School workshops, small labs and makers of signs and gifts want to burn text, drawings and shallow patterns into wood, card and leather. They need a desktop laser engraver: an open-frame machine that moves a small blue diode laser in two directions over flat work. It must also work standing on a table top or door that is too large to go inside a machine.

We sell from a catalogue. Buyers expect a cheap product, so cost matters a great deal. A technician with hand tools must be able to adjust it and replace worn parts from ordinary trade suppliers. It takes its jobs over USB from free, widely used software. Customers provide eyewear, screens and fume extraction.

One stop control must cut laser and motion together. It must also act if its lead breaks, and releasing it must restart nothing.

We are a small workshop with printers, saws, a lathe, a mill, a laser cutter and an electronics bench. Our suppliers cover castings, mouldings, sheet metal, extrusions, machined parts, circuit boards and motion parts.

| Need | Target or limit |
|---|---|
| Volume | 100 a year |
| Engraving area | at least 350 × 400 mm |
| Work thickness | 0 to 40 mm |
| Engraving speed | 100 mm/s |
| Drive force, each axis | 35 N at that speed, 44 N holding |
| Laser | 2.5 W of light; module up to 0.3 kg |
| Repeat position | within 0.2 mm |
| Bench space, cables included | 800 × 800 mm |
| Mass | up to 4 kg |
| Supply | 12 V adapter; 24 W in use |
| Palm blow on the stop control | 100 N |
| Duty | 3-hour jobs, indoors, 10 to 30 °C, some smoke and dust |

---

## What moves, and how hard it is to move

I allow 0.8 kg for the carriage with the heaviest laser, and 2 kg for everything that moves along the frame. To reach 100 mm/s within 5 mm takes 1 m/s², so 2 N. I allow 10 N more for wheels and trailing cables. The 35 N in the brief is therefore a reserve against dust and snags, and stiffness decides the structure.

## A rectangle that is its own track

The machine must stand on oversized work, so it has no bed: four rails, four feet and a gantry.

| Choice | Taken | Alternative | Why the alternative loses |
|---|---|---|---|
| Track | 20 × 20 V-slot rail | 8 mm round rods | 15 N at the middle of 580 mm bends the rod 1.4 mm, the rail 0.13 mm |
| Gantry drive | one motor, cross shaft, a belt each side | a belt on one side only | 5 N of drag at the far end, 520 mm away, puts 46 N on wheels 56 mm apart |
| | | two motors | the sides can fall out of step when power is off |
| Belt | fixed open length; the pulley walks along it | moving loop | needs end idlers and a return run |
| Beam | 20 × 20 | 20 × 40 | more mass; the small one sags only 0.06 mm |
| Plates | printed | flat sheet | sheet needs separate beam sockets, buffers and cable shelves |

Beam sag is 8 N × 548³ / (48 × 69,000 × 6,700) = 0.06 mm.

The travels set the frame. Along the beam, 526 mm between the sockets holds a 76 mm carriage, a 28 mm home switch hood with 8 mm free behind it, and a 14 mm end stop, which leaves 400 mm. Along the side rails, 580 mm less two 29 mm feet and a 70 mm plate leaves 452 mm.

The cross rails are 499 mm long, with 0.5 mm free at each end. The track can thus be set to the gantry, closer or wider, before the feet are tightened.

## One motor for two belts

Each axis has a NEMA 17 stepper of 0.4 N m and a 20-tooth, 2 mm pitch pulley. In microsteps it holds 0.4 × 0.71 / 0.00637 = 44.6 N. At 100 mm/s it turns at only 150 rpm, where I estimate 35 N.

The cross shaft is 5 mm hardened rod. If half of the 44 N goes to the far side, its 486 mm between set screws winds up by 0.09 mm at the belt. At the expected 12 N that is about 0.02 mm, plus what the beam coupler gives.

## Soft plates, hard axles

Each side rail and the beam has three wheels, two above and one below, so all three bear without a fourth to match. The lower one sits on an eccentric (on the carriage, a pair) with 0.8 mm of throw either way.

Printed plastic creeps under a tight bolt. Turned spacers therefore pass through the plates in reamed seats, and the bolt draws metal onto metal; each sleeve is 0.1 mm short, so the plate is nipped by that much and no more. The eccentrics also pass through, and a wave washer gives them friction. The axle is tightened once, and a 10 mm spanner then sets the wheel without slackening anything.

## Balancing the carriage

The motor hangs in front of the beam and the laser behind it. The motor's 0.285 kg at 40.5 mm balances a 0.3 kg module at 40 mm. With the 0.14 kg module fitted here, about 0.06 N m of twist is left for the wheels.

The laser slides 24 mm on the head plate and is held by two thumb screws. Its focus ring shifts the focus by about 26 mm, so together they cover work from 0 to 50 mm thick. The head plate's lower edge is 56 mm above the bench.

## What the pieces are made of

At 100 machines a year, no piece justifies a mould.

| Pieces | Material | Process | What it asks of the shape |
|---|---|---|---|
| Side rails, cross rails, beam | aluminium 6063-T6 | bought extrusion, sawn; side rails and beam tapped M5 | one section throughout |
| Four feet, four plates, switch hood, end stop, controller post and rack, button box | PETG | filament printing | a flat face on the bed; layers along the load |
| Spacers | aluminium 6061-T6 | turned | round, one bore |
| Eccentrics | stainless steel 303 | turned from hexagon, drilled in a jig | a dot to show the throw |
| Cross shaft | hardened shaft steel | sawn, chamfered, flat ground | plain rod |
| Controller cover | acrylic, 2 mm | laser cut | flat |
| Controller board | FR4 | etched and populated | 72 × 62 mm |

Wheels, bearings, motors, belts, pulleys, coupler, laser module, switches and fasteners are bought.

## Stopping, and the wires that must follow

The controller runs GRBL, so it takes jobs over USB from free, widely used software. The start button latches the 12 V line through the stop button's closed contact. Pressing stop, or breaking the lead, drops the latch, cuts motors and laser, and holds the processor in reset. Releasing it restarts nothing.

With the start button alone, anyone could light an open beam. A key switch on the controller's rack therefore lies in series with the stop's contact, and its key comes out only when it is off. So does a plug-in terminal on the controller's board, bridged as sold, where a customer can connect the switch of a door or screen. Opening either drops the latch, and closing it again restarts nothing.

The buttons' wires run in the left rail's inner slot behind a cover strip. One 10 mm conduit hangs from controller to gantry and a second from gantry to carriage, each tied at both ends so that travel pulls on no plug.

## Building and servicing

1. Fit motors, axles and wheels to the plates. Join the carriage and slide it onto the beam.
2. Add the side plates, cross shaft and X belt, then the home switch and end stop.
3. Slide the side rails through the wheels, add cross rails and feet, and set the track.
4. Pull each Y belt tight, for now to about 20 N, and clamp it. Turn the eccentrics, square the gantry and lock the coupler.
5. Fit the controller, buttons and laser, then tie the conduits.

A belt is changed by loosening two M4 screws. A wheel comes off with its axle; for the carriage's lower one, the laser comes off first.

## Against the brief

| Target | Verdict |
|---|---|
| 100 a year | needs no moulds; 13 printed pieces a machine make 1,300 a year, and the printers' hours for them have to be worked out |
| Area | met: 400 × 452 mm, where 350 × 400 mm is asked |
| Thickness | missed for now: the laser serves 0 to 50 mm, but the second conduit hangs to about 6 mm above the bench with the carriage at the left, and lies on thicker work |
| Speed and 35/44 N | missed for now: the motors' 44.6 N and estimated 35 N leave hardly any margin, so their torque at 12 V has to be worked out; and at 20 N of tension the belts can go loose under full force; they must be pulled tighter, then tested |
| Laser | met: 2.5 W; the fitted module is 0.14 kg, and 0.3 kg is allowed for |
| Repeat within 0.2 mm | to be tested; one microstep is 0.0125 mm, but the belts' stretch under drag must be calculated first |
| Bench space | body 597 × 665 mm; about 700 × 700 mm with the conduit when the gantry is near the back; mid-travel, and the supply and USB leads, to be tested |
| Mass | met: about 3.0 kg, estimated, or 3.2 kg with the heaviest laser, against 4 kg |
| Supply | estimated at 12 V × 2 A = 24 W, right at the limit; the laser takes 12 W, and what motors and controller draw of the rest is to be calculated, then measured |
| 100 N on the stop | to be tested: about 17 MPa in the box's ears, more where they join its 2.5 mm walls; the stress there must be worked out first, and the walls thickened if PETG can't bear it |
| Stop behaviour | provided by the circuit; to be tested, with each wire of the stop's contact broken in turn |
| 3-hour jobs | to be tested: PETG softens near 80 °C, and the motors warm their plates; how far, in a room at 30 °C, has to be worked out. Smoke and dust are to be tested too: the fan blows out round the lens, whose ring unscrews for cleaning |
| Low cost | not costed; parts and hours must be priced before release |

I accept these weak spots, save where I name a change:

- Only six or seven belt teeth engage each pulley. With 20 N of tension, the slack side can go loose under full force, soonest near the ends of travel. The X belt takes the 44 N alone, and the right Y belt takes 44 × 471 / 520 = 40 N when the carriage is at its right end, 471 mm from the left rail. All three must be pulled tighter; how much they, their clamps and the motors' shafts bear has to be worked out.
- The second conduit droops onto all but thin work when the carriage is at the left, and meets the near rail there at the front end of travel. A support on the gantry must hold it clear of both, and neither may come over the stop button; its shape and mass have to be worked out.
- At the back left corner, the laser passes the controller post with 1.5 mm to spare.
- The beam is open. The key and the interlock can cut it, but there is no guard, warning light or shutter, and a class 4 laser product needs these settled before sale. Customers provide screens and eyewear, so it gets no shield of its own; one that reached down to thin work would strike the far rail on the way home. It must get a light that warns of the beam, and a shutter; where the light is seen from the front, how its failure shows, and the shutter's room over the far rail have to be worked out.

The model that follows has none of these changes yet. I hold back its release for the laser's protection, the conduit's support, the belts' tension and the sums still open in the table.

design.py (build123d, millimetres) builds the pieces and their assembly, and ends with product, the parts list, where each made piece names the folder of its shop programs. Its other words: bodies: what moves as one, the first standing still; joins: how the copies of a body hold; joints: a tree, each at 0 in the pose drawn; stops: copies that meet at the end of a range; couples: gears, screws, belts and cables; followers: pushed along until they touch; springs: their two ends; cables: drawn only; order: each copy with the way it comes from, and how far; show: about six seconds of the product at work; bends: pressed aside as the other moves; yearly: how many are made in a year; spec: the ratings, loads, sizes and flows of such a product; drives: what moves each axis; tools: tool points with their payload. Part 1 of 3:

FILE: design.py
"""Open-frame diode laser engraver: V-slot frame, belt-driven gantry and carriage, printed plates, GRBL controller."""

import math
from functools import cache

from build123d import *


# ---- Rail: 20 x 20 V-slot, slot 6.2. Heights in a slot count from the rail's axis
RAIL, RAIL_EDGE_R, RAIL_BORE = 20, 1.5, 4.2
SLOT_MOUTH, SLOT_THROAT, SLOT_ROOM = 9.8, 6.2, 11
SLOT_LIP, SLOT_FLOOR, SLOT_SHOULDER = 8.2, 4.1, 6.55
END_THREAD = 14  # M5
M5, M5_CLEAR, M4, M3, M3_CLEAR = 5, 5.5, 4, 3, 3.4
LEAD_IN, EDGE, PLATE_EDGE = 0.5, 0.3, 0.8

# ---- Frame
FRAME_X, FRAME_Y = 540, 580
TRACK_PLAY = 0.5  # at each end of a cross rail, so that the track can be closed by 1 as well as opened
CROSS_RAIL = FRAME_X - 2 * (RAIL + TRACK_PLAY)
TRACK = (FRAME_X - RAIL) / 2
RAIL_Z = 40
FOOT_WALL, FOOT_X, FOOT_Y = 5, 35, 29
FOOT_FLOOR, FOOT_SOLE = 4, 20
FOOT_CROSS_SCREW, FOOT_SIDE_SCREW = 28, 11  # from the frame's corner; their slot nuts let the track be set to the gantry
PAD_D, PAD_H = 12, 3
NUT_LENGTH, NUT_WIDTH, NUT_NECK, NUT_UNDER, NUT_TOP = 10, 9.8, 5.8, 5, 9.6  # slot nut
NUT_TAIL, NUT_BALL = 3, 3  # a sprung ball in its tail keeps it where it is put

# ---- Wheels: solid V wheel on two 625 bearings
WHEEL_D, WHEEL_W, WHEEL_CROWN, WHEEL_RIB_D, WHEEL_LEAD = 23.9, 10.2, 5.9, 14, 0.3
WHEEL_ROW = 20  # from the rail's axis, where both flanks bear on the lips
BEARING_D, BEARING_W, BEARING_PRESS = 16, 5, 0.08
SHIM = WASHER = 1
WHEEL_STACK = 2 * BEARING_W + SHIM
SPACER_D, SPACER_NOSE_D, NOSE = 10, 8, 1
Y_SPACER, X_SPACER = 6, 10
# Spacers and eccentrics pass right through the plates in reamed seats, so that each axle bolt draws metal onto metal.
AXLE_BORE, SEAT_PLAY = 5.1, 0.04
SLEEVE_D, NIP, WASHER_SEAT = 7.5, 0.1, 11.5  # a spacer's sleeve is short by the nip, and the plate is squeezed no further
ECCENTRIC_AF, SPIGOT_D, MARK = 10, 8, (1.5, 0.2)
THROW = 0.8  # either way: the plays of bolts, bearings and seats take 0.4 of it, and the rest is for tolerances and wear
WAVE_WASHER, WAVE_GAP = (16, 8.4, 0.5), 0.7  # a spigot stands proud by the gap, where the wave washer gives it lasting friction
LARGE_WASHER, WAVE_SEAT = (15, 5.3, 1.2), 17

# ---- Drive: GT2 belt, 6 wide, on 20 teeth
TEETH, BELT_PITCH, BELT_W, BELT_BACK, BELT_TOOTH = 20, 2, 6, 0.63, 0.75
PULLEY_D, PULLEY_HUB_D, PULLEY_HUB, PULLEY_FACE, PULLEY_FLANGE = 12.22, 16, 7.5, 7, 1
PULLEY_MID = PULLEY_HUB + PULLEY_FACE / 2
PULLEY_SCREW_Z = 3.5
PULLEY_RISE = 12  # over the upper wheels
TOOTH_R, TOOTH_CIRCLE = 0.55, 5.95
SHAFT_D, SHAFT_FLAT = 5, 0.5
BELT_LEVEL = WHEEL_ROW - WHEEL_D / 2 - 0.05  # its back, just under the wheels
BELT_CLAMPED = SLOT_FLOOR + BELT_BACK + BELT_TOOTH
BELT_NUT_UNDER, BELT_SQUEEZE = 5.8, 0.3
BELT_WINDOW = (7, 2.4)
Y_CLAMP, Y_BELT_ENDS, X_CLAMP, X_BELT_ENDS = 280, (-294, 298), 256, (-298, 280)
TAIL_R, TAIL_DROP = 10, 16  # 35 of each Y belt hang behind the far foot, to pull it taut by
COUPLER_D, COUPLER, COUPLER_SCREW = 19, 25, 2.8

# ---- Motor: NEMA 17
MOTOR, MOTOR_HOLES, PILOT_D, PILOT, MOTOR_SHAFT, MOTOR_FLAT = 42.3, 31, 22, 2, 24, 20
FRONT_CAP, STACK, REAR_CAP, CAP_CORNER, STACK_CORNER = 8, 20.5, 9.5, 4.5, 6.5
MOTOR_LENGTH = FRONT_CAP + STACK + REAR_CAP
ROTOR_D, AIR_GAP, ROTOR_TEETH, MAGNET, POLES, POLE_W = 22, 0.1, 50, 2, 8, 4
COIL_IN, COIL_OUT, COIL_HEAD, REAR_WALL, TIE_SINK = 12.6, 17.6, 3, 1.5, 2.4
SOCKET = (16, 7, 6)

# ---- Gantry. Heights on the side plates count from the rail's axis
GANTRY_Y, BEAM_RISE, BEAM = 188, 72, 548
SHAFT_RISE = WHEEL_ROW + PULLEY_RISE
BEAM_Z, SHAFT_Z = RAIL_Z + BEAM_RISE, RAIL_Z + SHAFT_RISE
PLATE_T, PLATE_W, PLATE_TOP, PLATE_CORNER = 8, 70, 86, (8, 10)
PLATE_HIP, PLATE_TOE, PLATE_BOTTOM, BUFFER, Y_WAVE_POCKET = 2, 10, -31, (6, 8), 2
PLATE_X = BEAM / 2 + PLATE_T
SEAT = PLATE_X - TRACK - WHEEL_STACK / 2 - Y_SPACER  # from the outer face to the pads under spacers, motor screws and bearing
Y_SLEEVE, Y_SPIGOT = SEAT - WASHER - NIP, SEAT - Y_WAVE_POCKET + WAVE_GAP
BOSS_D, MOTOR_WEB, MOTOR_PAD = 13, 3, 47
BLOCK_W, BLOCK, BEAM_PLAY = 30, 11, 0.3
Y_WHEELBASE = 56
CROSS_SHAFT, SHAFT_END, SHAFT_FLAT_LENGTH, SHAFT_SPACER = 515, 277, 10, (8, 5.2, 7)
FLAT_Z = TRACK - PULLEY_MID + PULLEY_SCREW_Z - SHAFT_END
Y_TRAVEL = FRAME_Y - 2 * FOOT_Y - PLATE_W
Y_NEAR = FOOT_Y + PLATE_W / 2 - FRAME_Y / 2  # the side plates run from foot to foot

# ---- Carriage. Heights on its plates count from the beam's axis
CARRIAGE_X, X_WHEELBASE, CARRIAGE_W, CARRIAGE_CORNER = -164, 60, 76, 5
CHEEK = WHEEL_STACK / 2 + X_SPACER  # from the beam's axis to either plate
MOTOR_PLATE_T, MOTOR_PLATE_TOP = 6, 57
TONGUE_W, TONGUE_BOTTOM, STRIKER = 24, -32, (6, 8, 4.5)
HEAD_PLATE_T, HEAD_PLATE_TOP, POST_LEFT, POST_RIGHT = 7, 31.5, -46, -22
HEAD_PLATE_HIP, HEAD_PLATE_BOTTOM, X_WAVE_WEB = 8, -56, 3
X_SLEEVE, X_SPIGOT = MOTOR_PLATE_T - NIP, X_WAVE_WEB + WAVE_GAP
RUNNER, WING_T, WING_RIM, WING_ROOT = (4, 1), 6, 6, 2  # the laser slides on two runners, along a slotted wing
LIFT, THUMB_SCREW, CLAMP_WASHER = 24, 12, (9, 3.2, 0.8)  # with the lens, it focuses on work from 0 to 50 thick
ARM_X, ARM, ARM_TIES, KEY_HOLE = -29, 12, (4, 26), 4
X_TRAVEL, X_HOME = 400, -25

# ---- Conduit and its ties
CONDUIT_D, TIE_BAR, TIE_T, TIE_W, TIE_PLAY = 10, 4, 1, 2.5, 0.3
SHELF_Y, SHELF, SHELF_TIES, FENCE_T, FENCE_TOP = 24, 22, (5, 18.5), 4, 97

# ---- Laser module, 33 x 33, from the lower end of its heat sink
SINK, SINK_LENGTH, SINK_Z = 33, 50, 58
DUCT_IN, DUCTS, FIN_T, PLENUM = 9.5, 16, 1, 5  # the fan blows through a plenum into 250 mm2 of ducts, which pass the diode and open round the lens
GROOVE, GROOVE_PITCH, GROOVES, LEAD_NOTCH = (1.2, 2), 3.4, 5, 3
MOUNT_HOLES, MOUNT_Z, SINK_THREAD = 16, 12, 6.5
LASER_Y = CHEEK + HEAD_PLATE_T + RUNNER[1] + SINK / 2
BARREL_D, BARREL, SINK_BORE = 16, 25, 12
LENS_THREAD, LENS_PITCH, BARREL_THREAD, SPRING_SEAT, APERTURE_D = 9, 0.5, 8, 11, 7
DIODE_D, DIODE_FLANGE, DIODE_PINS, DIODE_SEAT = 9, 1.5, 2.54, 15  # 9 mm can
RING_D, RING_HEAD, RING_NOSE, RING_BORE, RING_RELIEF, RING_EDGE, RING_IN = 12, 4, 7, 5, (8.2, 1.5), 0.4, 5.5
LENS_D, LENS_T, FOCUS_TURNS = 6.35, 3, 2  # f 8: two turns either way move the focus by 26
SPRING_D, SPRING_WIRE = 8.2, 0.7  # 3 coils, 9 long when free: it presses the ring with 4 to 7 N
FAN, FAN_T, FAN_HOLES, FAN_BORE, FAN_HUB_D = 30, 10, 24, 28.6, 16
PCB, DRIVER_GAP = 1.6, 9  # the driver stands over the fan, its parts downward in the intake air
DRIVER_PARTS = {"input": ((0, 13), (10, 7, 6)), "diode": ((-13.5, -4), (6, 6, 5)), "fan": ((-14.5, 4), (4, 4.5, 3.5)), "choke": ((6, -3), (7, 7, 4)), "chip": ((-3, -3), (4, 5, 1.5))}  # place, size

# ---- Controller, on the far cross rail. Heights count from the floor
POST_X, POST_W, POST_D, POST_BACK, POST_TOP, POST_SCREWS = -209.5, 34, 17, 11, 107, 18
EAR_T, EAR_W, EAR_SCREWS, EAR_Z = 3, 8.5, 42.5, (58, 102.5)
BOARD_X, BOARD_Z, BOARD_W, BOARD_H, BOARD_HOLES = -201, 68, 72, 62, (63, 54)
BOARD_R = 2
RACK_T, RACK_BAR, RACK_PAD, RACK_LOWER = 7, 9, 3, 68
TAB_X, TAB_Z, TAB_TIES = (-246, -209), (102, 120), (-242, -213)
STANDOFF_D, STANDOFF, COVER, COVER_R, COVER_T = 6.5, 22, (74, 64), 3, 2
VENT, VENT_PITCH, VENTS, VENT_Y = (3, 22), 7, 7, 8
SOCKETS = {"x motor": (-16.5, 26.5), "laser": (-3, 26.5), "y motor": (11, 26.5), "x switch": (22.6, 26.5), "y switch": (2, -26), "buttons": (14, -26), "key": (-14, -26)}  # on the board
KEY_SHELF, KEY_WEB, KEY_GAP, KEY_AT, KEY_DEPTH, KEY_SLOT = (24, 27), 20, 3, (-49.5, 0, 17), 20, (6, 1, 5)  # key switch, beside the board
XH_HEIGHT, PH_HEIGHT = 7, 6
RACK_Y = FRAME_Y / 2 + POST_BACK
PILOT_29, PILOT_20 = 2.3, 1.6  # for thread-forming screws

# ---- Stop and start buttons, in a box at the left end of the near rail. Heights count from the rail's axis
BOX_X, BOX, BOX_WALL, BOX_TOP, BOX_R = -188, (56, 36, 32), 2.5, 3, 4
BOX_SCREWS, BOX_EAR, BOX_KEY, BOX_LEAD_Z, BOX_LEAD_D, PANEL_PLAY = 72, 16, 48, -15, 5, 0.3
STOP_BUTTON_X, STOP_BUTTON_D, STOP_COLLAR, STOP_DEPTH, STOP_STROKE, MUSHROOM = -11, 16, 8, 22, 4, (30, 8)
START_BUTTON_X, START_BUTTON_D, START_COLLAR, START_DEPTH, START_STROKE = 16, 12, 2, 16, 2
BUTTON_THREAD, BUTTON_TAGS, BUTTON_TAG, PANEL_NUT, STOP_NUT_AF, START_NUT_AF = 10, 5, (0.5, 2.8, 5), 3, 19, 14
SLOT_COVER, SLOT_COVER_T, SLOT_COVER_BARB = 480, 0.7, 0.4  # keeps their lead in the left rail's inner slot

# ---- Home switches: subminiature with a lever, 12.8 x 6.5 x 5.8, M2 holes 6.5 apart
SWITCH, SWITCH_HOLES, SWITCH_HOLE_D, SWITCH_BACK, SWITCH_TAGS = (6.5, 12.8, 5.8), 6.5, 2.1, 1.5, 10
LEVER, LEVER_PIVOT, LEVER_OFF, LEVER_ANGLE = (0.3, 11.4, 4), (4.6, 5.2), 0.6, 19
SWITCH_REACH = 5.8  # from its holes to the hard stop: the lever is met at 9.2 and trips at 7, and nothing reaches the case at 5
X_SWITCH = CARRIAGE_X + X_HOME - CARRIAGE_W / 2 - SWITCH_REACH
Y_SWITCH, Y_SWITCH_Z = FRAME_Y / 2 - FOOT_Y + SWITCH_REACH, 43.5
HOOD, HOOD_WALL, HOOD_SCREW, HOOD_KEY = (28, 16), 1.6, -13, (3.5, 5.8, 3)
STOP, STOP_LUG, STOP_SCREW, STOP_DROP = (14, 21, 4), (5, 26), 4.5, 14
STOP_EAR, STOP_EAR_X, STOP_EAR_SCREWS = (5.5, 17, 2), 2.5, (-1, -10)
STOP_X = CARRIAGE_X + X_HOME + X_TRAVEL + CARRIAGE_W / 2 + STOP_SCREW

UP = (Align.CENTER, Align.CENTER, Align.MIN)
DOWN = (Align.CENTER, Align.CENTER, Align.MAX)


def both(points):
    """An outline that is symmetric about Y, from its right half."""
    return [*points, *((-x, y) for x, y in reversed(points) if x)]


def ends(part, axis=Axis.Z):
    groups = part.edges().group_by(axis)
    return groups[0] + groups[-1]


def turned(outline):
    """A solid of revolution about Z, from (radius, z) corners."""
    with BuildPart() as body:
        with BuildSketch(Plane.XZ):
            Polygon(*outline, align=None)
        revolve(axis=Axis.Z)
    return body.part


def tube(outer, bore, length):
    return turned([(bore / 2, 0), (outer / 2, 0), (outer / 2, length), (bore / 2, length)])


# ================================================================ Frame
@cache
def rail_section():
    slope = SLOT_SHOULDER - SLOT_FLOOR
    slot = both([(SLOT_MOUTH / 2, RAIL / 2), (SLOT_THROAT / 2, SLOT_LIP), (SLOT_ROOM / 2, SLOT_LIP), (SLOT_ROOM / 2, SLOT_SHOULDER), (SLOT_ROOM / 2 - slope, SLOT_FLOOR)])
    with BuildSketch() as section:
        RectangleRounded(RAIL, RAIL, RAIL_EDGE_R)
        with PolarLocations(0, 4):
            Polygon(*slot[::-1], align=None, mode=Mode.SUBTRACT)
        Circle(RAIL_BORE / 2, mode=Mode.SUBTRACT)
    return section.sketch


def rail(length, tapped):
    with BuildPart() as part:
        extrude(rail_section(), amount=length / 2, both=True)
        if tapped:
            with Locations(Pos(0, 0, length / 2), Pos(0, 0, -length / 2) * Rot(180, 0, 0)):
                Cylinder(M5 / 2, END_THREAD, align=DOWN, mode=Mode.SUBTRACT)
    return part.part


@cache
def make_side_rail():
    return rail(FRAME_Y, tapped=True)


@cache
def make_cross_rail():
    return rail(CROSS_RAIL, tapped=False)


def make_beam():
    return rail(BEAM, tapped=True)


@cache
def make_right_foot():
    """Wraps a corner of the frame, which lies at x < 0, y > 0. It serves near right and far left, where it carries the Y switch."""
    under = RAIL_Z - RAIL / 2
    corner = (Align.MAX, Align.MIN)
    with BuildPart() as foot:
        for z, size in ((PAD_H, (FOOT_SOLE, FOOT_SOLE)), (under - FOOT_FLOOR, (FOOT_X + FOOT_WALL, FOOT_Y + FOOT_WALL))):
            with BuildSketch(Plane.XY.offset(z)), Locations((FOOT_WALL, -FOOT_WALL)):
                Rectangle(*size, align=corner)
        loft()
        extrude(foot.faces().sort_by(Axis.Z)[-1], amount=FOOT_FLOOR + RAIL)
        with Locations((0, 0, under)):
            Box(FOOT_X, FOOT_Y, RAIL, align=(*corner, Align.MIN), mode=Mode.SUBTRACT)
        chamfer([e for e in foot.edges().group_by(Axis.Z)[-1] if min(abs(e.center().X), abs(e.center().Y)) < EDGE], LEAD_IN)
        with BuildSketch(Plane.XZ):
            with Locations((-RAIL / 2, RAIL_Z), (-FOOT_CROSS_SCREW, RAIL_Z)):
                Circle(M5_CLEAR / 2)
            with Locations((-RAIL / 2, RAIL_Z + BELT_LEVEL - BELT_BACK)):
                Rectangle(*BELT_WINDOW)
        extrude(amount=FOOT_WALL, mode=Mode.SUBTRACT)
        with BuildSketch(Plane.YZ):
            with Locations((FOOT_SIDE_SCREW, RAIL_Z)):
                Circle(M5_CLEAR / 2)
            with Locations((FRAME_Y / 2 - Y_SWITCH, Y_SWITCH_Z)), GridLocations(0, SWITCH_HOLES, 1, 2):
                Circle(PILOT_20 / 2)
        extrude(amount=FOOT_WALL, mode=Mode.SUBTRACT)
    return foot.part


@cache
def make_left_foot():
    with BuildPart() as foot:
        add(make_right_foot())
        mirror(about=Plane.YZ, mode=Mode.REPLACE)
    return foot.part


# ================================================================ Wheel axles
def spacer(length, sleeve):
    """Its shoulder at z = 0 lies on the plate, its sleeve passes through it, and its nose bears on the bearing's inner ring only."""
    with BuildPart() as part:
        Cylinder(SPACER_D / 2, length - NOSE, align=UP)
        Cylinder((SLEEVE_D - SEAT_PLAY) / 2, sleeve, align=DOWN)
        chamfer(ends(part), EDGE)
        Cylinder(SPACER_NOSE_D / 2, length, align=UP)
        Hole(AXLE_BORE / 2)
    return part.part


@cache
def make_short_spacer():
    return spacer(Y_SPACER, Y_SLEEVE)


@cache
def make_long_spacer():
    return spacer(X_SPACER, X_SLEEVE)


def eccentric(length, spigot):
    """A dot marks the flat toward its throw. The axle bolt, tightened once, clamps it to the wheel's inner rings, and on the carriage to its twin, dots in line.
    A spanner turns that whole crank against the wave washers and draws the wheel onto the rail; the throw is too small for the wheel to turn it back."""
    with BuildPart() as part:
        with BuildSketch():
            RegularPolygon(ECCENTRIC_AF / 2, 6, major_radius=False)
        extrude(amount=length - NOSE)
        with Locations((0, 0, -spigot)):
            Cylinder((SPIGOT_D - SEAT_PLAY) / 2, spigot + length, align=UP)
        chamfer(part.edges().group_by(Axis.Z)[0], EDGE)
        with Locations((0, THROW)):
            Hole(AXLE_BORE / 2)
        with Locations(Pos(0, ECCENTRIC_AF / 2, (length - NOSE) / 2) * Rot(90, 0, 0)):
            add(turned([(0, 0), (MARK[0] / 2, 0), (MARK[0] / 2, MARK[1]), (0, MARK[1] + 0.3 * MARK[0])]), mode=Mode.SUBTRACT)
    return part.part


@cache
def make_short_eccentric():
    return eccentric(Y_SPACER, Y_SPIGOT)


@cache
def make_long_eccentric():
    return eccentric(X_SPACER, X_SPIGOT)


def axle_seats(wheelbase):
    """Place and diameter of a plate's three reamed seats."""
    return [*(((s * wheelbase / 2, WHEEL_ROW), SLEEVE_D) for s in (-1, 1)), ((0, -WHEEL_ROW), SPIGOT_D)]


# ================================================================ Gantry
def tie_outline(grow):
    """Round the conduit at the origin and the bar that it lies on, toward -Y."""
    r = CONDUIT_D / 2 + grow
    with BuildSketch() as outline:
        Circle(r)
        Rectangle(2 * r, r + TIE_BAR, align=(Align.CENTER, Align.MAX))
    return outline.sketch


def tie_band(inside, outside, width):
    with BuildPart() as band:
        extrude(tie_outline(outside), amount=width / 2, both=True)
        extrude(tie_outline(inside), amount=width / 2, both=True, mode=Mode.SUBTRACT)
    return band.part


@cache
def tie_way():
    return tie_band(0, TIE_T + TIE_PLAY, TIE_W + 2 * TIE_PLAY)


@cache
def side_plate():
    """What both side plates share. The outer face is z = 0; it lies on the printer's bed."""
    half, (in_by, down_by) = PLATE_W / 2, PLATE_CORNER
    upper = [(s * Y_WHEELBASE / 2, WHEEL_ROW) for s in (-1, 1)]
    with BuildPart() as plate:
        with BuildSketch():
            Polygon(*both([(PLATE_TOE, PLATE_BOTTOM), (half, PLATE_HIP), (half, PLATE_TOP - down_by), (half - in_by, PLATE_TOP)]), align=None)
        extrude(amount=PLATE_T)
        chamfer(plate.edges().group_by(Axis.Z)[0], PLATE_EDGE)
        with Locations(*upper, (0, -WHEEL_ROW)):
            Cylinder(BOSS_D / 2, SEAT, align=UP)
        with Locations(*[(s * (half - BUFFER[0] / 2), PLATE_HIP + BUFFER[1] / 2, PLATE_T) for s in (-1, 1)]):  # meet the feet at both ends of the travel
            Box(*BUFFER, SEAT - PLATE_T, align=UP)
        with Locations((0, BEAM_RISE, PLATE_T)):  # socket for the beam
            Box(BLOCK_W, 2 * (PLATE_TOP - BEAM_RISE), BLOCK, align=UP)
            Box(RAIL + BEAM_PLAY, RAIL + BEAM_PLAY, BLOCK, align=UP, mode=Mode.SUBTRACT)
        chamfer(plate.faces().sort_by(Axis.Z)[-1].inner_wires()[0].edges(), LEAD_IN)
        for place, d in axle_seats(Y_WHEELBASE):
            with Locations((*place, SEAT)):
                CounterSinkHole(d / 2, d / 2 + EDGE, counter_sink_angle=90)
        with BuildSketch():
            with Locations((0, BEAM_RISE)):
                Circle(M5_CLEAR / 2)
            with Locations((0, BEAM_RISE + BELT_LEVEL - BELT_BACK)):
                Rectangle(*BELT_WINDOW)
        extrude(amount=SEAT, mode=Mode.SUBTRACT)
        with Locations(*upper):  # sunk washers let the axles pass right through their lock nuts
            Cylinder(WASHER_SEAT / 2, WASHER, align=UP, mode=Mode.SUBTRACT)
        with Locations((0, -WHEEL_ROW)):
            Cylinder(WAVE_SEAT / 2, Y_WAVE_POCKET, align=UP, mode=Mode.SUBTRACT)
    return plate.part


def make_left_plate():
    floor = SEAT - MOTOR_WEB
    with BuildPart() as plate:
        add(side_plate())
        with BuildSketch(Plane.XY.offset(PLATE_T)), Locations((0, SHAFT_RISE)):
            RectangleRounded(MOTOR_PAD, MOTOR_PAD, 3)
        extrude(amount=SEAT - PLATE_T)
        with BuildSketch(), Locations((0, SHAFT_RISE)):  # NEMA 17 seat
            add(motor_outline(CAP_CORNER, play=0.4))
        extrude(amount=floor, mode=Mode.SUBTRACT)
        with Locations((0, SHAFT_RISE)):
            Hole(PILOT_D / 2 + 0.2)
            with GridLocations(MOTOR_HOLES, MOTOR_HOLES, 2, 2):
                Hole(M3_CLEAR / 2)
        with BuildSketch():  # shelf and fence for the conduit
            with Locations((PLATE_W / 2, PLATE_TOP)):
                Rectangle((PLATE_W - BLOCK_W) / 2, TIE_BAR, align=(Align.MAX, Align.MAX))
            with Locations((PLATE_W / 2, FENCE_TOP)):
                Rectangle(FENCE_T, FENCE_TOP - PLATE_TOP, align=(Align.MAX, Align.MAX))
        extrude(amount=SHELF)
        with Locations((PLATE_W / 2, PLATE_TOP, 0)):
            Box(*PLATE_CORNER, PLATE_T, align=(Align.MAX, Align.MAX, Align.MIN))
        with Locations(*[(SHELF_Y, PLATE_TOP + CONDUIT_D / 2, z) for z in SHELF_TIES]):
            add(tie_way(), mode=Mode.SUBTRACT)
    return plate.part


def make_right_plate():
    with BuildPart() as plate:
        add(side_plate())
        with Locations((0, SHAFT_RISE)):
            Cylinder(BEARING_D / 2 + 3, SEAT, align=UP)
        with Locations((0, SHAFT_RISE, SEAT)):  # seat for a 625 bearing, relieved behind its inner ring
            CounterBoreHole(WHEEL_RIB_D / 2 - 0.5, (BEARING_D - BEARING_PRESS) / 2, BEARING_W, depth=BEARING_W + 2)
            CounterSinkHole(1, BEARING_D / 2 + LEAD_IN, depth=BEARING_W, counter_sink_angle=90)
        with BuildSketch(Plane.YZ.offset(BLOCK_W / 2)), Locations(*[(BEAM_RISE + y, PLATE_T + BLOCK - STOP_EAR_X) for y in STOP_EAR_SCREWS]):  # for the end stop's ear
            Circle(PILOT_20 / 2)
        extrude(amount=-BLOCK_W / 5, mode=Mode.SUBTRACT)
    return plate.part


def make_cross_shaft():
    """z = 0 is its right end; the flat takes the set screw of the right pulley."""
    with BuildPart() as shaft:
        Cylinder(SHAFT_D / 2, CROSS_SHAFT, align=DOWN)
        chamfer(ends(shaft), LEAD_IN)
        with Locations((0, SHAFT_D / 2, FLAT_Z)):
            Box(SHAFT_D, 2 * SHAFT_FLAT, SHAFT_FLAT_LENGTH, mode=Mode.SUBTRACT)
    return shaft.part


# ================================================================ Carriage
X_AXLES = [(s * X_WHEELBASE / 2, WHEEL_ROW) for s in (-1, 1)]
MOUNT_POINTS = [(y * MOUNT_HOLES / 2, MOUNT_Z + z * MOUNT_HOLES / 2) for y in (-1, 1) for z in (-1, 1)]  # on the laser's right side
CLAMP_POINTS = MOUNT_POINTS[0::3]  # the two that the thumb screws take


def make_motor_plate():
    """The motor's face is z = 0. The conduit's arm stands at +X, which is the machine's left."""
    half, c, top = CARRIAGE_W / 2, CARRIAGE_CORNER, MOTOR_PLATE_TOP
    tongue = [(TONGUE_W / 2 - c, TONGUE_BOTTOM), (TONGUE_W / 2, TONGUE_BOTTOM + c), (TONGUE_W / 2 + c, 0), (half, 0)]
    with BuildPart() as plate:
        with BuildSketch():
            Polygon(*tongue, (half, top), (c - half, top), (-half, top - c), *[(-x, y) for x, y in reversed(tongue)], align=None)
        extrude(amount=MOTOR_PLATE_T)
        chamfer(plate.edges().group_by(Axis.Z)[0], PLATE_EDGE)
        with Locations((0, SHAFT_RISE)):  # NEMA 17 seat
            Hole(PILOT_D / 2 + 0.2)
            with GridLocations(MOTOR_HOLES, MOTOR_HOLES, 2, 2):
                Hole(M3_CLEAR / 2)
        for place, d in axle_seats(X_WHEELBASE):
            with Locations((*place, MOTOR_PLATE_T)):
                CounterSinkHole(d / 2, d / 2 + EDGE, counter_sink_angle=90)
        with Locations((0, -WHEEL_ROW)):
            Cylinder(WAVE_SEAT / 2, MOTOR_PLATE_T - X_WAVE_WEB, align=UP, mode=Mode.SUBTRACT)
        with Locations(*[(s * (half - STRIKER[0] / 2), STRIKER[1] / 2, MOTOR_PLATE_T) for s in (-1, 1)]):  # meet the home switch and the end stop
            Box(*STRIKER, align=UP)
        with Locations((-ARM_X, top - ARM / 2, MOTOR_PLATE_T)):
            Box(ARM, ARM, 2 * CHEEK - 0.5, align=UP)
        with Locations(*[(-ARM_X, top + CONDUIT_D / 2, MOTOR_PLATE_T + z) for z in ARM_TIES]):
            add(tie_way(), mode=Mode.SUBTRACT)
    return plate.part


def make_head_plate():
    """The face toward the beam is z = 0, the laser's at the top. The post stands at +X, the machine's left."""
    half, c, side = CARRIAGE_W / 2, CARRIAGE_CORNER, SINK / 2
    slots = [(SINK_Z + z + LIFT / 2 - BEAM_Z, LASER_Y + y - CHEEK) for y, z in CLAMP_POINTS]
    wing, wing_top, wing_edge = side + WING_T, slots[1][0] + LIFT / 2 + WING_RIM, slots[1][1] + WING_RIM
    with BuildPart() as plate:
        with BuildSketch():
            Polygon((-wing - WING_ROOT, HEAD_PLATE_BOTTOM), (side, HEAD_PLATE_BOTTOM), (side, -WHEEL_ROW), (-POST_LEFT, HEAD_PLATE_HIP), (-POST_LEFT, MOTOR_PLATE_TOP), (-POST_RIGHT, MOTOR_PLATE_TOP),
                    (-POST_RIGHT, HEAD_PLATE_TOP), (c - half, HEAD_PLATE_TOP), (-half, HEAD_PLATE_TOP - c), (-half, HEAD_PLATE_HIP), (-wing - WING_ROOT, -WHEEL_ROW), align=None)
        extrude(amount=HEAD_PLATE_T)
        chamfer(plate.edges().group_by(Axis.Z)[0], PLATE_EDGE)
        for place, d in axle_seats(X_WHEELBASE):
            with Locations(Pos(*place) * Rot(180, 0, 0)):
                CounterSinkHole(d / 2, d / 2 + EDGE, counter_sink_angle=90)
        with Locations(*[(x, y, HEAD_PLATE_T) for x, y in X_AXLES]):
            Cylinder(WASHER_SEAT / 2, HEAD_PLATE_T - MOTOR_PLATE_T, align=DOWN, mode=Mode.SUBTRACT)
        with Locations((0, -WHEEL_ROW, X_WAVE_WEB)):  # the lower axle's head lies under the laser; it isn't slackened to set the wheel
            Cylinder(WAVE_SEAT / 2, HEAD_PLATE_T, align=UP, mode=Mode.SUBTRACT)
        with Locations((0, HEAD_PLATE_BOTTOM, HEAD_PLATE_T)), GridLocations(SINK - RUNNER[0], 0, 2, 1):
            Box(RUNNER[0], HEAD_PLATE_HIP - HEAD_PLATE_BOTTOM, RUNNER[1], align=(Align.CENTER, Align.MIN, Align.MIN))
        with BuildSketch(Plane.XZ.offset(-HEAD_PLATE_BOTTOM)):
            Polygon((-side, HEAD_PLATE_T), (-side, wing_edge), (-wing, wing_edge), (-wing, HEAD_PLATE_T + WING_ROOT), (-wing - WING_ROOT, HEAD_PLATE_T), align=None)
        extrude(amount=HEAD_PLATE_BOTTOM - wing_top)
        with BuildSketch(Plane.YZ.offset(-side)), Locations(*slots):
            SlotOverall(LIFT + M3, M3_CLEAR)
        extrude(amount=-WING_T, mode=Mode.SUBTRACT)
        with Locations((0, SHAFT_RISE - MOTOR_HOLES / 2)), GridLocations(MOTOR_HOLES, 0, 2, 1):  # a key reaches the motor's lower screws
            Hole(KEY_HOLE / 2)
    return plate.part


def make_switch_hood():
    """Holds the X switch against the beam on two pins, and stops the carriage. The origin is between the pins, on the front face."""
    length, width, thick = SWITCH
    front = SWITCH_REACH
    with BuildPart() as hood:
        with Locations((front, 0)):
            Box(*HOOD, HOOD_WALL + thick, align=(Align.MAX, Align.CENTER, Align.MIN))
        with Locations((front, 0, HOOD_WALL)):
            Box(length + 7, width + 0.3, thick, align=(Align.MAX, Align.CENTER, Align.MIN), mode=Mode.SUBTRACT)
        with Locations((-SWITCH_BACK - 3.5, 0, HOOD_WALL)):  # the leads leave downward
            Box(5, HOOD[1], thick, align=(Align.CENTER, Align.MIN, Align.MIN), mode=Mode.SUBTRACT)
        with GridLocations(0, SWITCH_HOLES, 1, 2):
            Cylinder(SWITCH_HOLE_D / 2 - 0.1, HOOD_WALL + thick - 1, align=UP)
        with Locations((front - HOOD[0], 0, HOOD_WALL + thick)):  # lies in the beam's slot
            Box(*HOOD_KEY, align=(Align.MIN, Align.CENTER, Align.MIN))
        with Locations((HOOD_SCREW, 0)):
            Hole(M3_CLEAR / 2)
    return hood.part


def make_end_stop():
    """Lies on the beam at z = 0, its lug against the right plate's socket and its ear on it; the carriage meets its left edge."""
    lug, socket = STOP[0] - STOP_SCREW, (BLOCK_W - RAIL) / 2
    with BuildPart() as stop:
        with Locations((lug, -STOP_DROP)):
            Box(*STOP, align=(Align.MAX, Align.MIN, Align.MIN))
            Box(*STOP_LUG, socket + STOP_EAR[2], align=(Align.MAX, Align.MIN, Align.MIN))
        with Locations((lug, -STOP_DROP, socket)):
            Box(*STOP_EAR, align=(Align.MIN, Align.MIN, Align.MIN))
        Hole(M3_CLEAR / 2)
        with Locations(*[(lug + STOP_EAR_X, y) for y in STOP_EAR_SCREWS]):
            Hole(1.2)
    return stop.part


# ================================================================ Button box
def make_button_box():
    """Its back lies on the rail at y = 0, with a key in the slot that takes the blow on the stop button. It is open below."""
    top, under_top = RAIL / 2, (Align.CENTER, Align.MAX, Align.MAX)
    with BuildPart() as box:
        with Locations((0, 0, top)):
            Box(*BOX, align=under_top)
        fillet(box.edges().filter_by(Axis.Z).group_by(Axis.Y)[0], BOX_R)
        with Locations((0, 0, top)):
            Box(BOX_SCREWS + BOX_EAR, FOOT_WALL, RAIL, align=under_top)
        with Locations((0, -BOX_WALL, top - BOX_TOP)):
            Box(BOX[0] - 2 * BOX_WALL, BOX[1] - 2 * BOX_WALL, BOX[2], align=under_top, mode=Mode.SUBTRACT)
        with BuildSketch(Plane.YZ):
            mouth, throat, deep = (SLOT_MOUTH - PANEL_PLAY) / 2, (SLOT_THROAT - PANEL_PLAY) / 2, RAIL / 2 - SLOT_LIP
            Polygon((0, -mouth), (deep, -throat), (deep, throat), (0, mouth), align=None)
        extrude(amount=BOX_KEY / 2, both=True)
        for x, d in ((STOP_BUTTON_X, STOP_BUTTON_D), (START_BUTTON_X, START_BUTTON_D)):
            with Locations((x, -BOX[1] / 2)):
                Hole((d + PANEL_PLAY) / 2)
        with BuildSketch(Plane.XZ):
            with GridLocations(BOX_SCREWS, 0, 2, 1):
                Circle(M5_CLEAR / 2)
            with Locations((0, BOX_LEAD_Z)):
                Circle(BOX_LEAD_D / 2)
        extrude(amount=FOOT_WALL, mode=Mode.SUBTRACT)
    return box.part


# ================================================================ Controller
# Its pieces are drawn as seen from behind: X is the machine's left, Y is up from the board's centre, Z is away from the frame.
def behind(x, z):
    return BOARD_X - x, z - BOARD_Z


EARS = [behind(POST_X + s * EAR_SCREWS / 2, z) for z in EAR_Z for s in (-1, 1)]
POST_HOLES = [behind(POST_X + s * POST_SCREWS / 2, RAIL_Z) for s in (-1, 1)]
BOARD_POINTS = [(x * BOARD_HOLES[0] / 2, y * BOARD_HOLES[1] / 2) for x in (-1, 1) for y in (-1, 1)]


def make_controller_post():
    """Its back is z = 0; its shoulder sits on the rail."""
    hanging = (Align.CENTER, Align.MAX, Align.MAX)
    with BuildPart() as post:
        with Locations(behind(POST_X, POST_TOP)):
            Box(POST_W, POST_TOP - RAIL_Z + RAIL / 2, POST_BACK, align=hanging)
            Box(POST_W, POST_TOP - RAIL_Z - RAIL / 2, POST_D, align=hanging)
        with Locations(*EARS):
            Box(EAR_W, EAR_W, EAR_T, align=DOWN)
            Hole(1.6)
        with Locations(*POST_HOLES):
            Hole(M5_CLEAR / 2)
    return post.part


def make_controller_rack():
    """Lies on the post's back, and carries the board on four pads, the conduit on a tab and the key switch on a shelf."""
    left, right = BOARD_W / 2, behind(POST_X + EAR_SCREWS / 2 + EAR_W / 2, 0)[0]
    top, lower = BOARD_H / 2, RACK_LOWER - BOARD_Z
    with BuildPart() as rack:
        with BuildSketch():
            with Locations((0, top)):
                Rectangle(BOARD_W, RACK_BAR, align=(Align.CENTER, Align.MAX))
            with Locations((0, -top)):
                Rectangle(BOARD_W, top + lower, align=(Align.CENTER, Align.MIN))
            with Locations(behind(POST_X, BOARD_Z)):
                Rectangle(POST_W, BOARD_H)
            with Locations((right, top)):
                Rectangle(left - right, POST_TOP - BOARD_Z - top, align=(Align.MIN, Align.MIN))
        extrude(amount=RACK_T)
        with Locations(behind(TAB_X[1], TAB_Z[0])):
            Box(TAB_X[1] - TAB_X[0], TAB_Z[1] - TAB_Z[0], TIE_BAR, align=(Align.MIN, Align.MIN, Align.MIN))
        with Locations((-left, 0)):  # the key switch's shelf stands on a web, clear of the board's edge
            Box(KEY_SHELF[0], KEY_WEB, RACK_T, align=(Align.MAX, Align.MAX, Align.MIN))
        with Locations((-left - KEY_GAP, 0)):
            Box(KEY_SHELF[0] - KEY_GAP, BOX_TOP, KEY_SHELF[1], align=(Align.MAX, Align.MAX, Align.MIN))
        with Locations(Pos(*KEY_AT) * Rot(90, 0, 0)):
            Cylinder((START_BUTTON_D + PANEL_PLAY) / 2, 3 * BOX_TOP, mode=Mode.SUBTRACT)
        with Locations(*[Pos(*behind(x, TAB_Z[1] - CONDUIT_D / 2), TIE_BAR + CONDUIT_D / 2) * Rot(90, 90, 0) for x in TAB_TIES]):
            add(tie_way(), mode=Mode.SUBTRACT)
        with Locations(*BOARD_POINTS):
            Cylinder(STANDOFF_D / 2, RACK_T + RACK_PAD, align=UP)
            Hole(M3_CLEAR / 2)
        with Locations(*EARS):
            Hole(PILOT_29 / 2)
        with Locations(*POST_HOLES):  # clear the post's screw heads
            Hole(5.25)
    return rack.part


def make_controller_board():
    with BuildPart() as board:
        with BuildSketch():
            RectangleRounded(BOARD_W, BOARD_H, BOARD_R)
        extrude(amount=PCB)
        with Locations(*BOARD_POINTS):
            Hole(1.6)
    return board.part


def make_controller_cover():
    with BuildPart() as cover:
        with BuildSketch():
            RectangleRounded(*COVER, COVER_R)
            with Locations(*BOARD_POINTS):
                Circle(M3_CLEAR / 2, mode=Mode.SUBTRACT)
            with Locations((0, VENT_Y)), GridLocations(VENT_PITCH, 0, VENTS, 1):
                SlotOverall(VENT[1], VENT[0], rotation=90, mode=Mode.SUBTRACT)
        extrude(amount=COVER_T)
    return cover.part


# ================================================================ Bought: stepper motor. Its flange is z = 0, its socket points to +X
def motor_outline(corner, play=0):
    with BuildSketch(mode=Mode.PRIVATE) as outline:
        Rectangle(MOTOR + play, MOTOR + play)
        chamfer(outline.vertices(), corner)
    return outline.sketch


REAR_BEARING_Z = -MOTOR_LENGTH + REAR_WALL + 0.5
MOTOR_POINTS = [(x * MOTOR_HOLES / 2, y * MOTOR_HOLES / 2) for x in (-1, 1) for y in (-1, 1)]


@cache
def make_motor_front_cap():
    with BuildPart() as cap:
        extrude(motor_outline(CAP_CORNER), amount=-FRONT_CAP)
        Cylinder(PILOT_D / 2, PILOT, align=UP)
        Cylinder(BEARING_D / 2, FRONT_CAP, align=DOWN, mode=Mode.SUBTRACT)
        with Locations((0, 0, -FRONT_CAP)):
            Cylinder(COIL_OUT + 0.4, COIL_HEAD + 0.5, align=UP, mode=Mode.SUBTRACT)
        Hole(4.5)
        with Locations(*MOTOR_POINTS):
            Hole(M3 / 2)
    return cap.part


@cache
def coil_slots():
    with BuildSketch() as slots:
        Circle(COIL_OUT)
        Circle(COIL_IN, mode=Mode.SUBTRACT)
        with PolarLocations(COIL_OUT, POLES):
            Rectangle(COIL_OUT, POLE_W, mode=Mode.SUBTRACT)
    return slots.sketch


@cache
def make_motor_stator():
    with BuildPart() as stator:
        with BuildSketch(Plane.XY.offset(-FRONT_CAP)):
            add(motor_outline(STACK_CORNER, play=-0.3))
            Circle(ROTOR_D / 2 + AIR_GAP, mode=Mode.SUBTRACT)
            add(coil_slots(), mode=Mode.SUBTRACT)
            with PolarLocations(COIL_IN - 0.5, POLES, 180 / POLES):
                Rectangle(3, 1.6, mode=Mode.SUBTRACT)
            with Locations(*MOTOR_POINTS):
                Circle(1.6, mode=Mode.SUBTRACT)
        extrude(amount=-STACK)
    return stator.part


@cache
def make_motor_coils():
    with BuildPart() as coils:
        with BuildSketch(Plane.XY.offset(-FRONT_CAP)):
            add(coil_slots())
        extrude(amount=-STACK)
        with Locations((0, 0, -FRONT_CAP), (0, 0, -FRONT_CAP - STACK - COIL_HEAD)):
            add(tube(2 * COIL_OUT, 2 * COIL_IN, COIL_HEAD))
    return coils.part


@cache
def make_motor_rear_cap():
    top = -FRONT_CAP - STACK
    with BuildPart() as cap:
        with BuildSketch(Plane.XY.offset(top)):
            add(motor_outline(CAP_CORNER))
        extrude(amount=-REAR_CAP)
        with Locations((0, 0, top)):
            Cylinder(COIL_OUT + 0.4, COIL_HEAD + 0.5, align=DOWN, mode=Mode.SUBTRACT)
            Cylinder(BEARING_D / 2, REAR_CAP - REAR_WALL, align=DOWN, mode=Mode.SUBTRACT)
        with Locations((MOTOR / 2, 0, top)):
            Box(7, SOCKET[0], SOCKET[1], align=DOWN, mode=Mode.SUBTRACT)
        Hole(4.5)
        with Locations(Pos(0, 0, -MOTOR_LENGTH) * Rot(180, 0, 0)), Locations(*MOTOR_POINTS):
            CounterBoreHole(1.6, 3, TIE_SINK)
    return cap.part


@cache
def make_motor_socket():
    """Keyed six-way socket with the lead's plug in it."""
    with BuildPart() as socket:
        with Locations((MOTOR / 2, 0, -FRONT_CAP - STACK)):
            Box(7, SOCKET[0], SOCKET[1], align=DOWN)
            Box(SOCKET[2], SOCKET[0], SOCKET[1], align=(Align.MIN, Align.CENTER, Align.MAX))
    return socket.part


@cache
def make_motor_rotor():
    """Two toothed cups, half a tooth apart, about a magnet."""
    middle, cup = -FRONT_CAP - STACK / 2, (STACK - MAGNET) / 2
    with BuildPart() as rotor:
        with Locations((0, 0, MOTOR_SHAFT)):
            Cylinder(SHAFT_D / 2, MOTOR_SHAFT - REAR_BEARING_Z, align=DOWN)
        chamfer(ends(rotor), 0.3)
        with Locations((0, SHAFT_D / 2, MOTOR_SHAFT)):
            Box(SHAFT_D, 2 * SHAFT_FLAT, MOTOR_FLAT, align=DOWN, mode=Mode.SUBTRACT)
        with Locations((0, 0, REAR_BEARING_Z + BEARING_W)):
            Cylinder(3.5, -REAR_BEARING_Z - 2 * BEARING_W, align=UP)
        with Locations((0, 0, middle)):
            Cylinder(ROTOR_D / 2 - 1.5, MAGNET)
        for way in (1, -1):
            with BuildSketch(Plane.XY.offset(middle + way * MAGNET / 2)):
                Circle(ROTOR_D / 2)
                with PolarLocations(ROTOR_D / 2, ROTOR_TEETH, way * 90 / ROTOR_TEETH):
                    Rectangle(1.2, 0.7, mode=Mode.SUBTRACT)
            extrude(amount=way * cup)
    return rotor.part


@cache
def make_motor_wave_washer():
    return tube(BEARING_D - 0.2, 12, 0.5)


# ================================================================ Bought: drive parts
@cache
def make_bearing_inner_ring():
    return tube(8.5, SHAFT_D, BEARING_W)


@cache
def make_bearing_outer_ring():
    """Its balls and sunk shields are one solid with it"""
    r, w = BEARING_D / 2, BEARING_W
    return turned([(4.4, 0.3), (7, 0.3), (7, 0), (r - 0.3, 0), (r, 0.3), (r, w - 0.3), (r - 0.3, w), (7, w), (7, w - 0.3), (4.4, w - 0.3)])


@cache
def make_wheel():
    r, w, seat = WHEEL_D / 2, WHEEL_W / 2, BEARING_D / 2
    flank, lead = w - WHEEL_CROWN / 2, WHEEL_LEAD
    half = [(WHEEL_RIB_D / 2, SHIM / 2), (seat, SHIM / 2), (seat, w - lead), (seat + lead, w), (r - flank, w), (r, WHEEL_CROWN / 2)]
    return turned(half + [(x, -z) for x, z in reversed(half)])


@cache
def make_wheel_shim():
    """Between the inner rings; its thin rim centres it in the tyre, so that the bolt finds it"""
    half = [(AXLE_BORE / 2, SHIM / 2), (SPACER_NOSE_D / 2, SHIM / 2), (SPACER_NOSE_D / 2, SHIM / 4), (WHEEL_RIB_D / 2 - EDGE, SHIM / 4)]
    return turned(half + [(x, -z) for x, z in reversed(half)])


@cache
def make_pulley():
    """GT2, 20 teeth. The hub's end is z = 0; set screws at +Y, on the flat, and at +X."""
    with BuildPart() as pulley:
        Cylinder(PULLEY_HUB_D / 2, PULLEY_HUB, align=UP)
        with BuildSketch(Plane.XY.offset(PULLEY_HUB)):
            Circle(PULLEY_D / 2)
            with PolarLocations(TOOTH_CIRCLE, TEETH):
                Circle(TOOTH_R + 0.05, mode=Mode.SUBTRACT)
        extrude(amount=PULLEY_FACE)
        with Locations((0, 0, PULLEY_HUB + PULLEY_FACE)):
            Cylinder(PULLEY_HUB_D / 2, PULLEY_FLANGE, align=UP)
        chamfer(ends(pulley), 0.3)
        Hole(SHAFT_D / 2 + 0.01)
        with Locations(*[radial(a, 0, PULLEY_SCREW_Z) for a in (90, 0)]):
            Cylinder(M3 / 2, PULLEY_HUB_D, align=UP, mode=Mode.SUBTRACT)
    return pulley.part


def radial(angle, r, z):
    """A place whose Z points away from the axis."""
    return Rot(0, 0, angle) * Pos(r, 0, z) * Rot(0, 90, 0)


def make_coupler():
    """Beam coupler, 5 to 5: the slits let it bend."""
    with BuildPart() as coupler:
        Cylinder(COUPLER_D / 2, COUPLER, align=UP)
        chamfer(ends(coupler), LEAD_IN)
        Hole(SHAFT_D / 2 + 0.01)
        for k in range(-3, 4):
            with Locations(Pos(0, 0, COUPLER / 2 + 1.7 * k) * Rot(0, 0, 180 * k) * Pos(5, 0)):
                Box(COUPLER_D + 1, COUPLER_D, 0.5, mode=Mode.SUBTRACT)
        with Locations(*[radial(90, 0, z) for z in (COUPLER_SCREW, COUPLER - COUPLER_SCREW)]):
            Cylinder(M3 / 2, COUPLER_D, align=UP, mode=Mode.SUBTRACT)
    return coupler.part


# Each belt is one open length. It is drawn as two copies: the run that lies still in the slot, unbroken even where the belt has left it, and the loop that travels with the pulley
def belt_run(start, end, clamp):
    """Along X over the rail's axis, teeth down, pressed to the slot's floor at both clamps."""
    def back(x):
        ramp = min(max(abs(abs(x) - clamp) - NUT_LENGTH / 2 - 1, 0) / 4, 1)
        return BELT_CLAMPED + (BELT_LEVEL - BELT_CLAMPED) * ramp
    bends = sorted(s * clamp + d for s in (-1, 1) for d in (-10, -6, 6, 10))
    tooth = ((0.35, 0), (0.65, BELT_TOOTH), (1.35, BELT_TOOTH), (1.65, 0))
    under = [(x + dx, back(x + dx) - BELT_BACK - dy) for x in range(start, end, BELT_PITCH) for dx, dy in tooth]
    with BuildPart() as belt:
        with BuildSketch():
            Polygon((start, BELT_LEVEL - BELT_BACK), *under, (end, BELT_LEVEL - BELT_BACK), *[(x, back(x)) for x in (end, *bends[::-1], start)], align=None)
        extrude(amount=BELT_W / 2, both=True)
    return belt.part


def belt_loop(wheelbase):
    """Under one wheel, over the pulley at the origin, and under the other."""
    a, wheel_r, land = wheelbase / 2, WHEEL_D / 2 + 0.02, PULLEY_D / 2 + 0.02
    wrap = math.atan2(PULLEY_RISE, a) + math.asin((wheel_r + BELT_BACK + land) / math.hypot(a, PULLEY_RISE))
    on_wheel = lambda r, t: Vector(a - r * math.sin(t), -PULLEY_RISE - r * math.cos(t))
    on_pulley = lambda r, t: Vector(r * math.sin(t), r * math.cos(t))
    span = on_wheel(wheel_r + BELT_BACK, wrap) - on_pulley(land, wrap)
    wrapped = int(math.degrees(wrap) * TEETH / 360)
    with BuildPart() as loop:
        with BuildSketch():
            with BuildLine():
                for r_wheel, r_pulley in ((wheel_r, land + BELT_BACK), (wheel_r + BELT_BACK, land)):
                    ThreePointArc(*[on_pulley(r_pulley, t) for t in (0, wrap / 2, wrap)])
                    Line(on_pulley(r_pulley, wrap), on_wheel(r_wheel, wrap))
                    ThreePointArc(*[on_wheel(r_wheel, t) for t in (wrap, wrap * 0.7, 0.35)])
                Line(on_pulley(land, 0), on_pulley(land + BELT_BACK, 0))
                Line(on_wheel(wheel_r, 0.35), on_wheel(wheel_r + BELT_BACK, 0.35))
            make_face()
            with Locations(*[on_pulley(TOOTH_CIRCLE, k * math.tau / TEETH) for k in range(wrapped + 1)],
                           *[on_pulley(TOOTH_CIRCLE, wrap) + span.normalized() * s for s in range(4, int(span.length), BELT_PITCH)]):
                Circle(TOOTH_R)
            mirror(about=Plane.YZ)
        extrude(amount=BELT_W / 2, both=True)
    return loop.part


@cache
def make_y_belt():
    """Its far end bends over and hangs down."""
    inner = TAIL_R - BELT_BACK
    with BuildPart() as belt:
        with BuildSketch(Plane.XY.shift_origin((Y_BELT_ENDS[1], BELT_LEVEL - TAIL_R, 0))):
            Circle(TAIL_R)
            Circle(inner, mode=Mode.SUBTRACT)
            Rectangle(TAIL_R, TAIL_R, align=(Align.MIN, Align.MIN), mode=Mode.INTERSECT)
            with Locations((TAIL_R, 0)):
                Rectangle(BELT_BACK, TAIL_DROP, align=(Align.MAX, Align.MAX))
            with PolarLocations(inner - 0.2, 7, 6, 90):
                Circle(TOOTH_R)
            with Locations(*[(inner - 0.2, -s) for s in range(1, TAIL_DROP, BELT_PITCH)]):
                Circle(TOOTH_R)
        extrude(amount=BELT_W / 2, both=True)
        add(belt_run(*Y_BELT_ENDS, Y_CLAMP))
    return belt.part


@cache
def make_y_belt_loop():
    return belt_loop(Y_WHEELBASE)


def make_x_belt():
    return belt_run(*X_BELT_ENDS, X_CLAMP)


def make_x_belt_loop():
    return belt_loop(X_WHEELBASE)


# ================================================================ Bought: laser module, with its fan and driver
FAN_POINTS = [(x * FAN_HOLES / 2, y * FAN_HOLES / 2) for x in (-1, 1) for y in (-1, 1)]

def sink_ducts():
    """Between radial fins; two are left solid for the tapped holes."""
    pitch = 360 / DUCTS
    with BuildSketch() as ducts:
        Circle(FAN_BORE / 2)
        Circle(DUCT_IN, mode=Mode.SUBTRACT)
        with PolarLocations(FAN_BORE / 2, DUCTS):
            Rectangle(FAN_BORE / 2, FIN_T, mode=Mode.SUBTRACT)
        with PolarLocations(0, 2, pitch, -6 * pitch):
            Polygon((0, 0), (SINK, 0), Vector(SINK, 0).rotate(Axis.Z, pitch), align=None, mode=Mode.SUBTRACT)
    return ducts.sketch


def make_heat_sink():
    """Ribbed on three sides; the flat one, toward +X, has four M3 holes."""
    with BuildPart() as sink:
        with BuildSketch():
            RectangleRounded(SINK, SINK, 1)
            with PolarLocations(SINK / 2, 3, 90, 180, endpoint=True), GridLocations(0, GROOVE_PITCH, 1, GROOVES):
                Rectangle(2 * GROOVE[0], GROOVE[1], mode=Mode.SUBTRACT)
            Circle(SINK_BORE / 2, mode=Mode.SUBTRACT)
        extrude(amount=SINK_LENGTH)
        extrude(sink_ducts(), amount=SINK_LENGTH, dir=(0, 0, 1), mode=Mode.SUBTRACT)
        Cylinder(BARREL_D / 2, BARREL, align=UP, mode=Mode.SUBTRACT)
        with Locations((0, 0, SINK_LENGTH)):
            Hole(FAN_BORE / 2, PLENUM)
            Box(SINK, LEAD_NOTCH, LEAD_NOTCH, align=(Align.MAX, Align.CENTER, Align.MAX), mode=Mode.SUBTRACT)
            with Locations(*FAN_POINTS):
                Hole(M3 / 2, SINK_THREAD)
        with Locations(Plane.YZ.offset(SINK / 2)), Locations(*MOUNT_POINTS):
            Hole(M3 / 2, SINK_THREAD)
    return sink.part


def make_diode_barrel():
    """The diode is pressed into it, and it into the heat sink."""
    r, seat, core, c = BARREL_D / 2, DIODE_D / 2, (LENS_THREAD - LENS_PITCH) / 2, LEAD_IN
    return turned([(LENS_THREAD / 2, 0), (r - c, 0), (r, c), (r, BARREL - c), (r - c, BARREL), (seat, BARREL), (seat, DIODE_SEAT), (APERTURE_D / 2, DIODE_SEAT),
                   (APERTURE_D / 2, SPRING_SEAT), (core, SPRING_SEAT), (core, BARREL_THREAD), (LENS_THREAD / 2, BARREL_THREAD)])


def make_focus_ring():
    """Knurled head below z = 0, M9 x 0.5 nose above it, with the lens in its end."""
    r, nose, relief, seat, c = RING_D / 2, LENS_THREAD / 2, RING_RELIEF[0] / 2, LENS_D / 2, RING_EDGE
    return turned([(RING_BORE / 2, -RING_HEAD), (r - c, -RING_HEAD), (r, c - RING_HEAD), (r, -c), (r - c, 0), (relief, 0), (relief, RING_RELIEF[1]), (nose, RING_RELIEF[1]), (nose, RING_NOSE - c),
                   (nose - c, RING_NOSE), (seat, RING_NOSE), (seat, RING_NOSE - LENS_T), (RING_BORE / 2, RING_NOSE - LENS_T)])


def make_focus_spring():
    return tube(SPRING_D, SPRING_D - 2 * SPRING_WIRE, SPRING_SEAT - RING_IN)


def make_laser_board():
    """A switching current source; each of its three sockets has a size of its own."""
    with BuildPart() as board:
        with BuildSketch():
            RectangleRounded(SINK, SINK, BOARD_R)
        extrude(amount=PCB)
        with Locations(*FAN_POINTS):
            Hole(1.6)
        for place, size in DRIVER_PARTS.values():
            with Locations(place):
                Box(*size, align=DOWN)
    return board.part


def make_laser_diode():
    """Its flange stands on z = 0, its window looks down."""
    with BuildPart() as diode:
        Cylinder(DIODE_D / 2, DIODE_FLANGE, align=UP)
        Cylinder(3.35, 3.5, align=DOWN)
        with GridLocations(DIODE_PINS, 0, 2, 1):
            Cylinder(0.3, 8, align=UP)
    return diode.part


def make_lens():
    with BuildPart() as lens:
        with BuildSketch(Plane.XZ):
            with BuildLine():
                Polyline((RING_BORE / 2 - 0.1, 0), (LENS_D / 2, 0), (LENS_D / 2, LENS_T - 0.4), (0, LENS_T - 0.4), (0, -0.7))
                TangentArc((0, -0.7), (RING_BORE / 2 - 0.1, 0), tangent=(1, 0))
            make_face()
        revolve(axis=Axis.Z)
    return lens.part


def make_fan_frame():
    with BuildPart() as frame:
        with BuildSketch():
            RectangleRounded(FAN, FAN, 3)
            Circle(FAN_BORE / 2, mode=Mode.SUBTRACT)
            with Locations(*FAN_POINTS):
                Circle(1.6, mode=Mode.SUBTRACT)
        extrude(amount=FAN_T)
        with BuildSketch():
            Circle(FAN_HUB_D / 2)
            Rectangle(FAN - 0.5, 2)
            Rectangle(2, FAN - 0.5)
        extrude(amount=1.2)
        Cylinder(FAN_HUB_D / 2 - 1.5, FAN_T - 2.5, align=UP)
    return frame.part


def make_fan_rotor():
    with BuildPart() as rotor:
        with PolarLocations(FAN_HUB_D / 2 + 2.2, 7), Locations(Pos(0, 0, 5.6) * Rot(50, 0, 0)):
            Box(6.4, 8, 0.7)
        with Locations((0, 0, 1.6)):
            Cylinder(FAN_HUB_D / 2, FAN_T - 2, align=UP)
        Cylinder(FAN_HUB_D / 2 - 1.4, FAN_T - 2.4, align=UP, mode=Mode.SUBTRACT)
    return rotor.part


# ================================================================ Bought: switches, buttons, ties
def panel_button(d, collar, depth):
    """Its collar stands on the panel at z = 0; thread, contact block and two solder tags lie below"""
    with BuildPart() as button:
        Cylinder(d / 2 + 1.5, collar, align=UP)
        chamfer(button.edges().group_by(Axis.Z)[-1], LEAD_IN)
        Cylinder(d / 2, BUTTON_THREAD, align=DOWN)
        Cylinder(d / 2 - 1, depth, align=DOWN)
        with Locations((0, 0, collar)):
            Hole(d / 2 - 2, collar + BUTTON_THREAD / 2)
        with Locations((0, 0, -depth)), GridLocations(BUTTON_TAGS, 0, 2, 1):
            Box(*BUTTON_TAG, align=DOWN)
    return button.part


def make_stop_button():
    return panel_button(STOP_BUTTON_D, STOP_COLLAR, STOP_DEPTH)


def make_stop_mushroom():
    (d, height), under = MUSHROOM, STOP_COLLAR + STOP_STROKE
    with BuildPart() as head:
        with Locations((0, 0, under)):
            Cylinder(d / 2, height, align=UP)
        fillet(head.edges().group_by(Axis.Z)[-1], 0.6 * height)
        Cylinder(STOP_BUTTON_D / 2 - 2.1, under, align=UP)
    return head.part


def make_start_button():
    return panel_button(START_BUTTON_D, START_COLLAR, START_DEPTH)


def make_start_plunger():
    with BuildPart() as plunger:
        with Locations((0, 0, START_STROKE - BUTTON_THREAD / 2)):
            Cylinder(START_BUTTON_D / 2 - 2.1, START_COLLAR + BUTTON_THREAD / 2, align=UP)
        chamfer(ends(plunger), LEAD_IN)
    return plunger.part


def make_key_switch():
    """Its lock is one solid with it, and its key is out."""
    with BuildPart() as switch:
        add(panel_button(START_BUTTON_D, START_COLLAR, KEY_DEPTH))
        with Locations((0, 0, START_COLLAR)):
            Cylinder(START_BUTTON_D / 2 - 1.5, BUTTON_THREAD, align=DOWN)
            Box(*KEY_SLOT, align=DOWN, mode=Mode.SUBTRACT)
    return switch.part


def panel_nut(d, af):
    with BuildPart() as nut:
        with BuildSketch():
            RegularPolygon(af / 2, 6, major_radius=False, rotation=30)
            Circle(d / 2, mode=Mode.SUBTRACT)
        extrude(amount=-PANEL_NUT)
    return nut.part
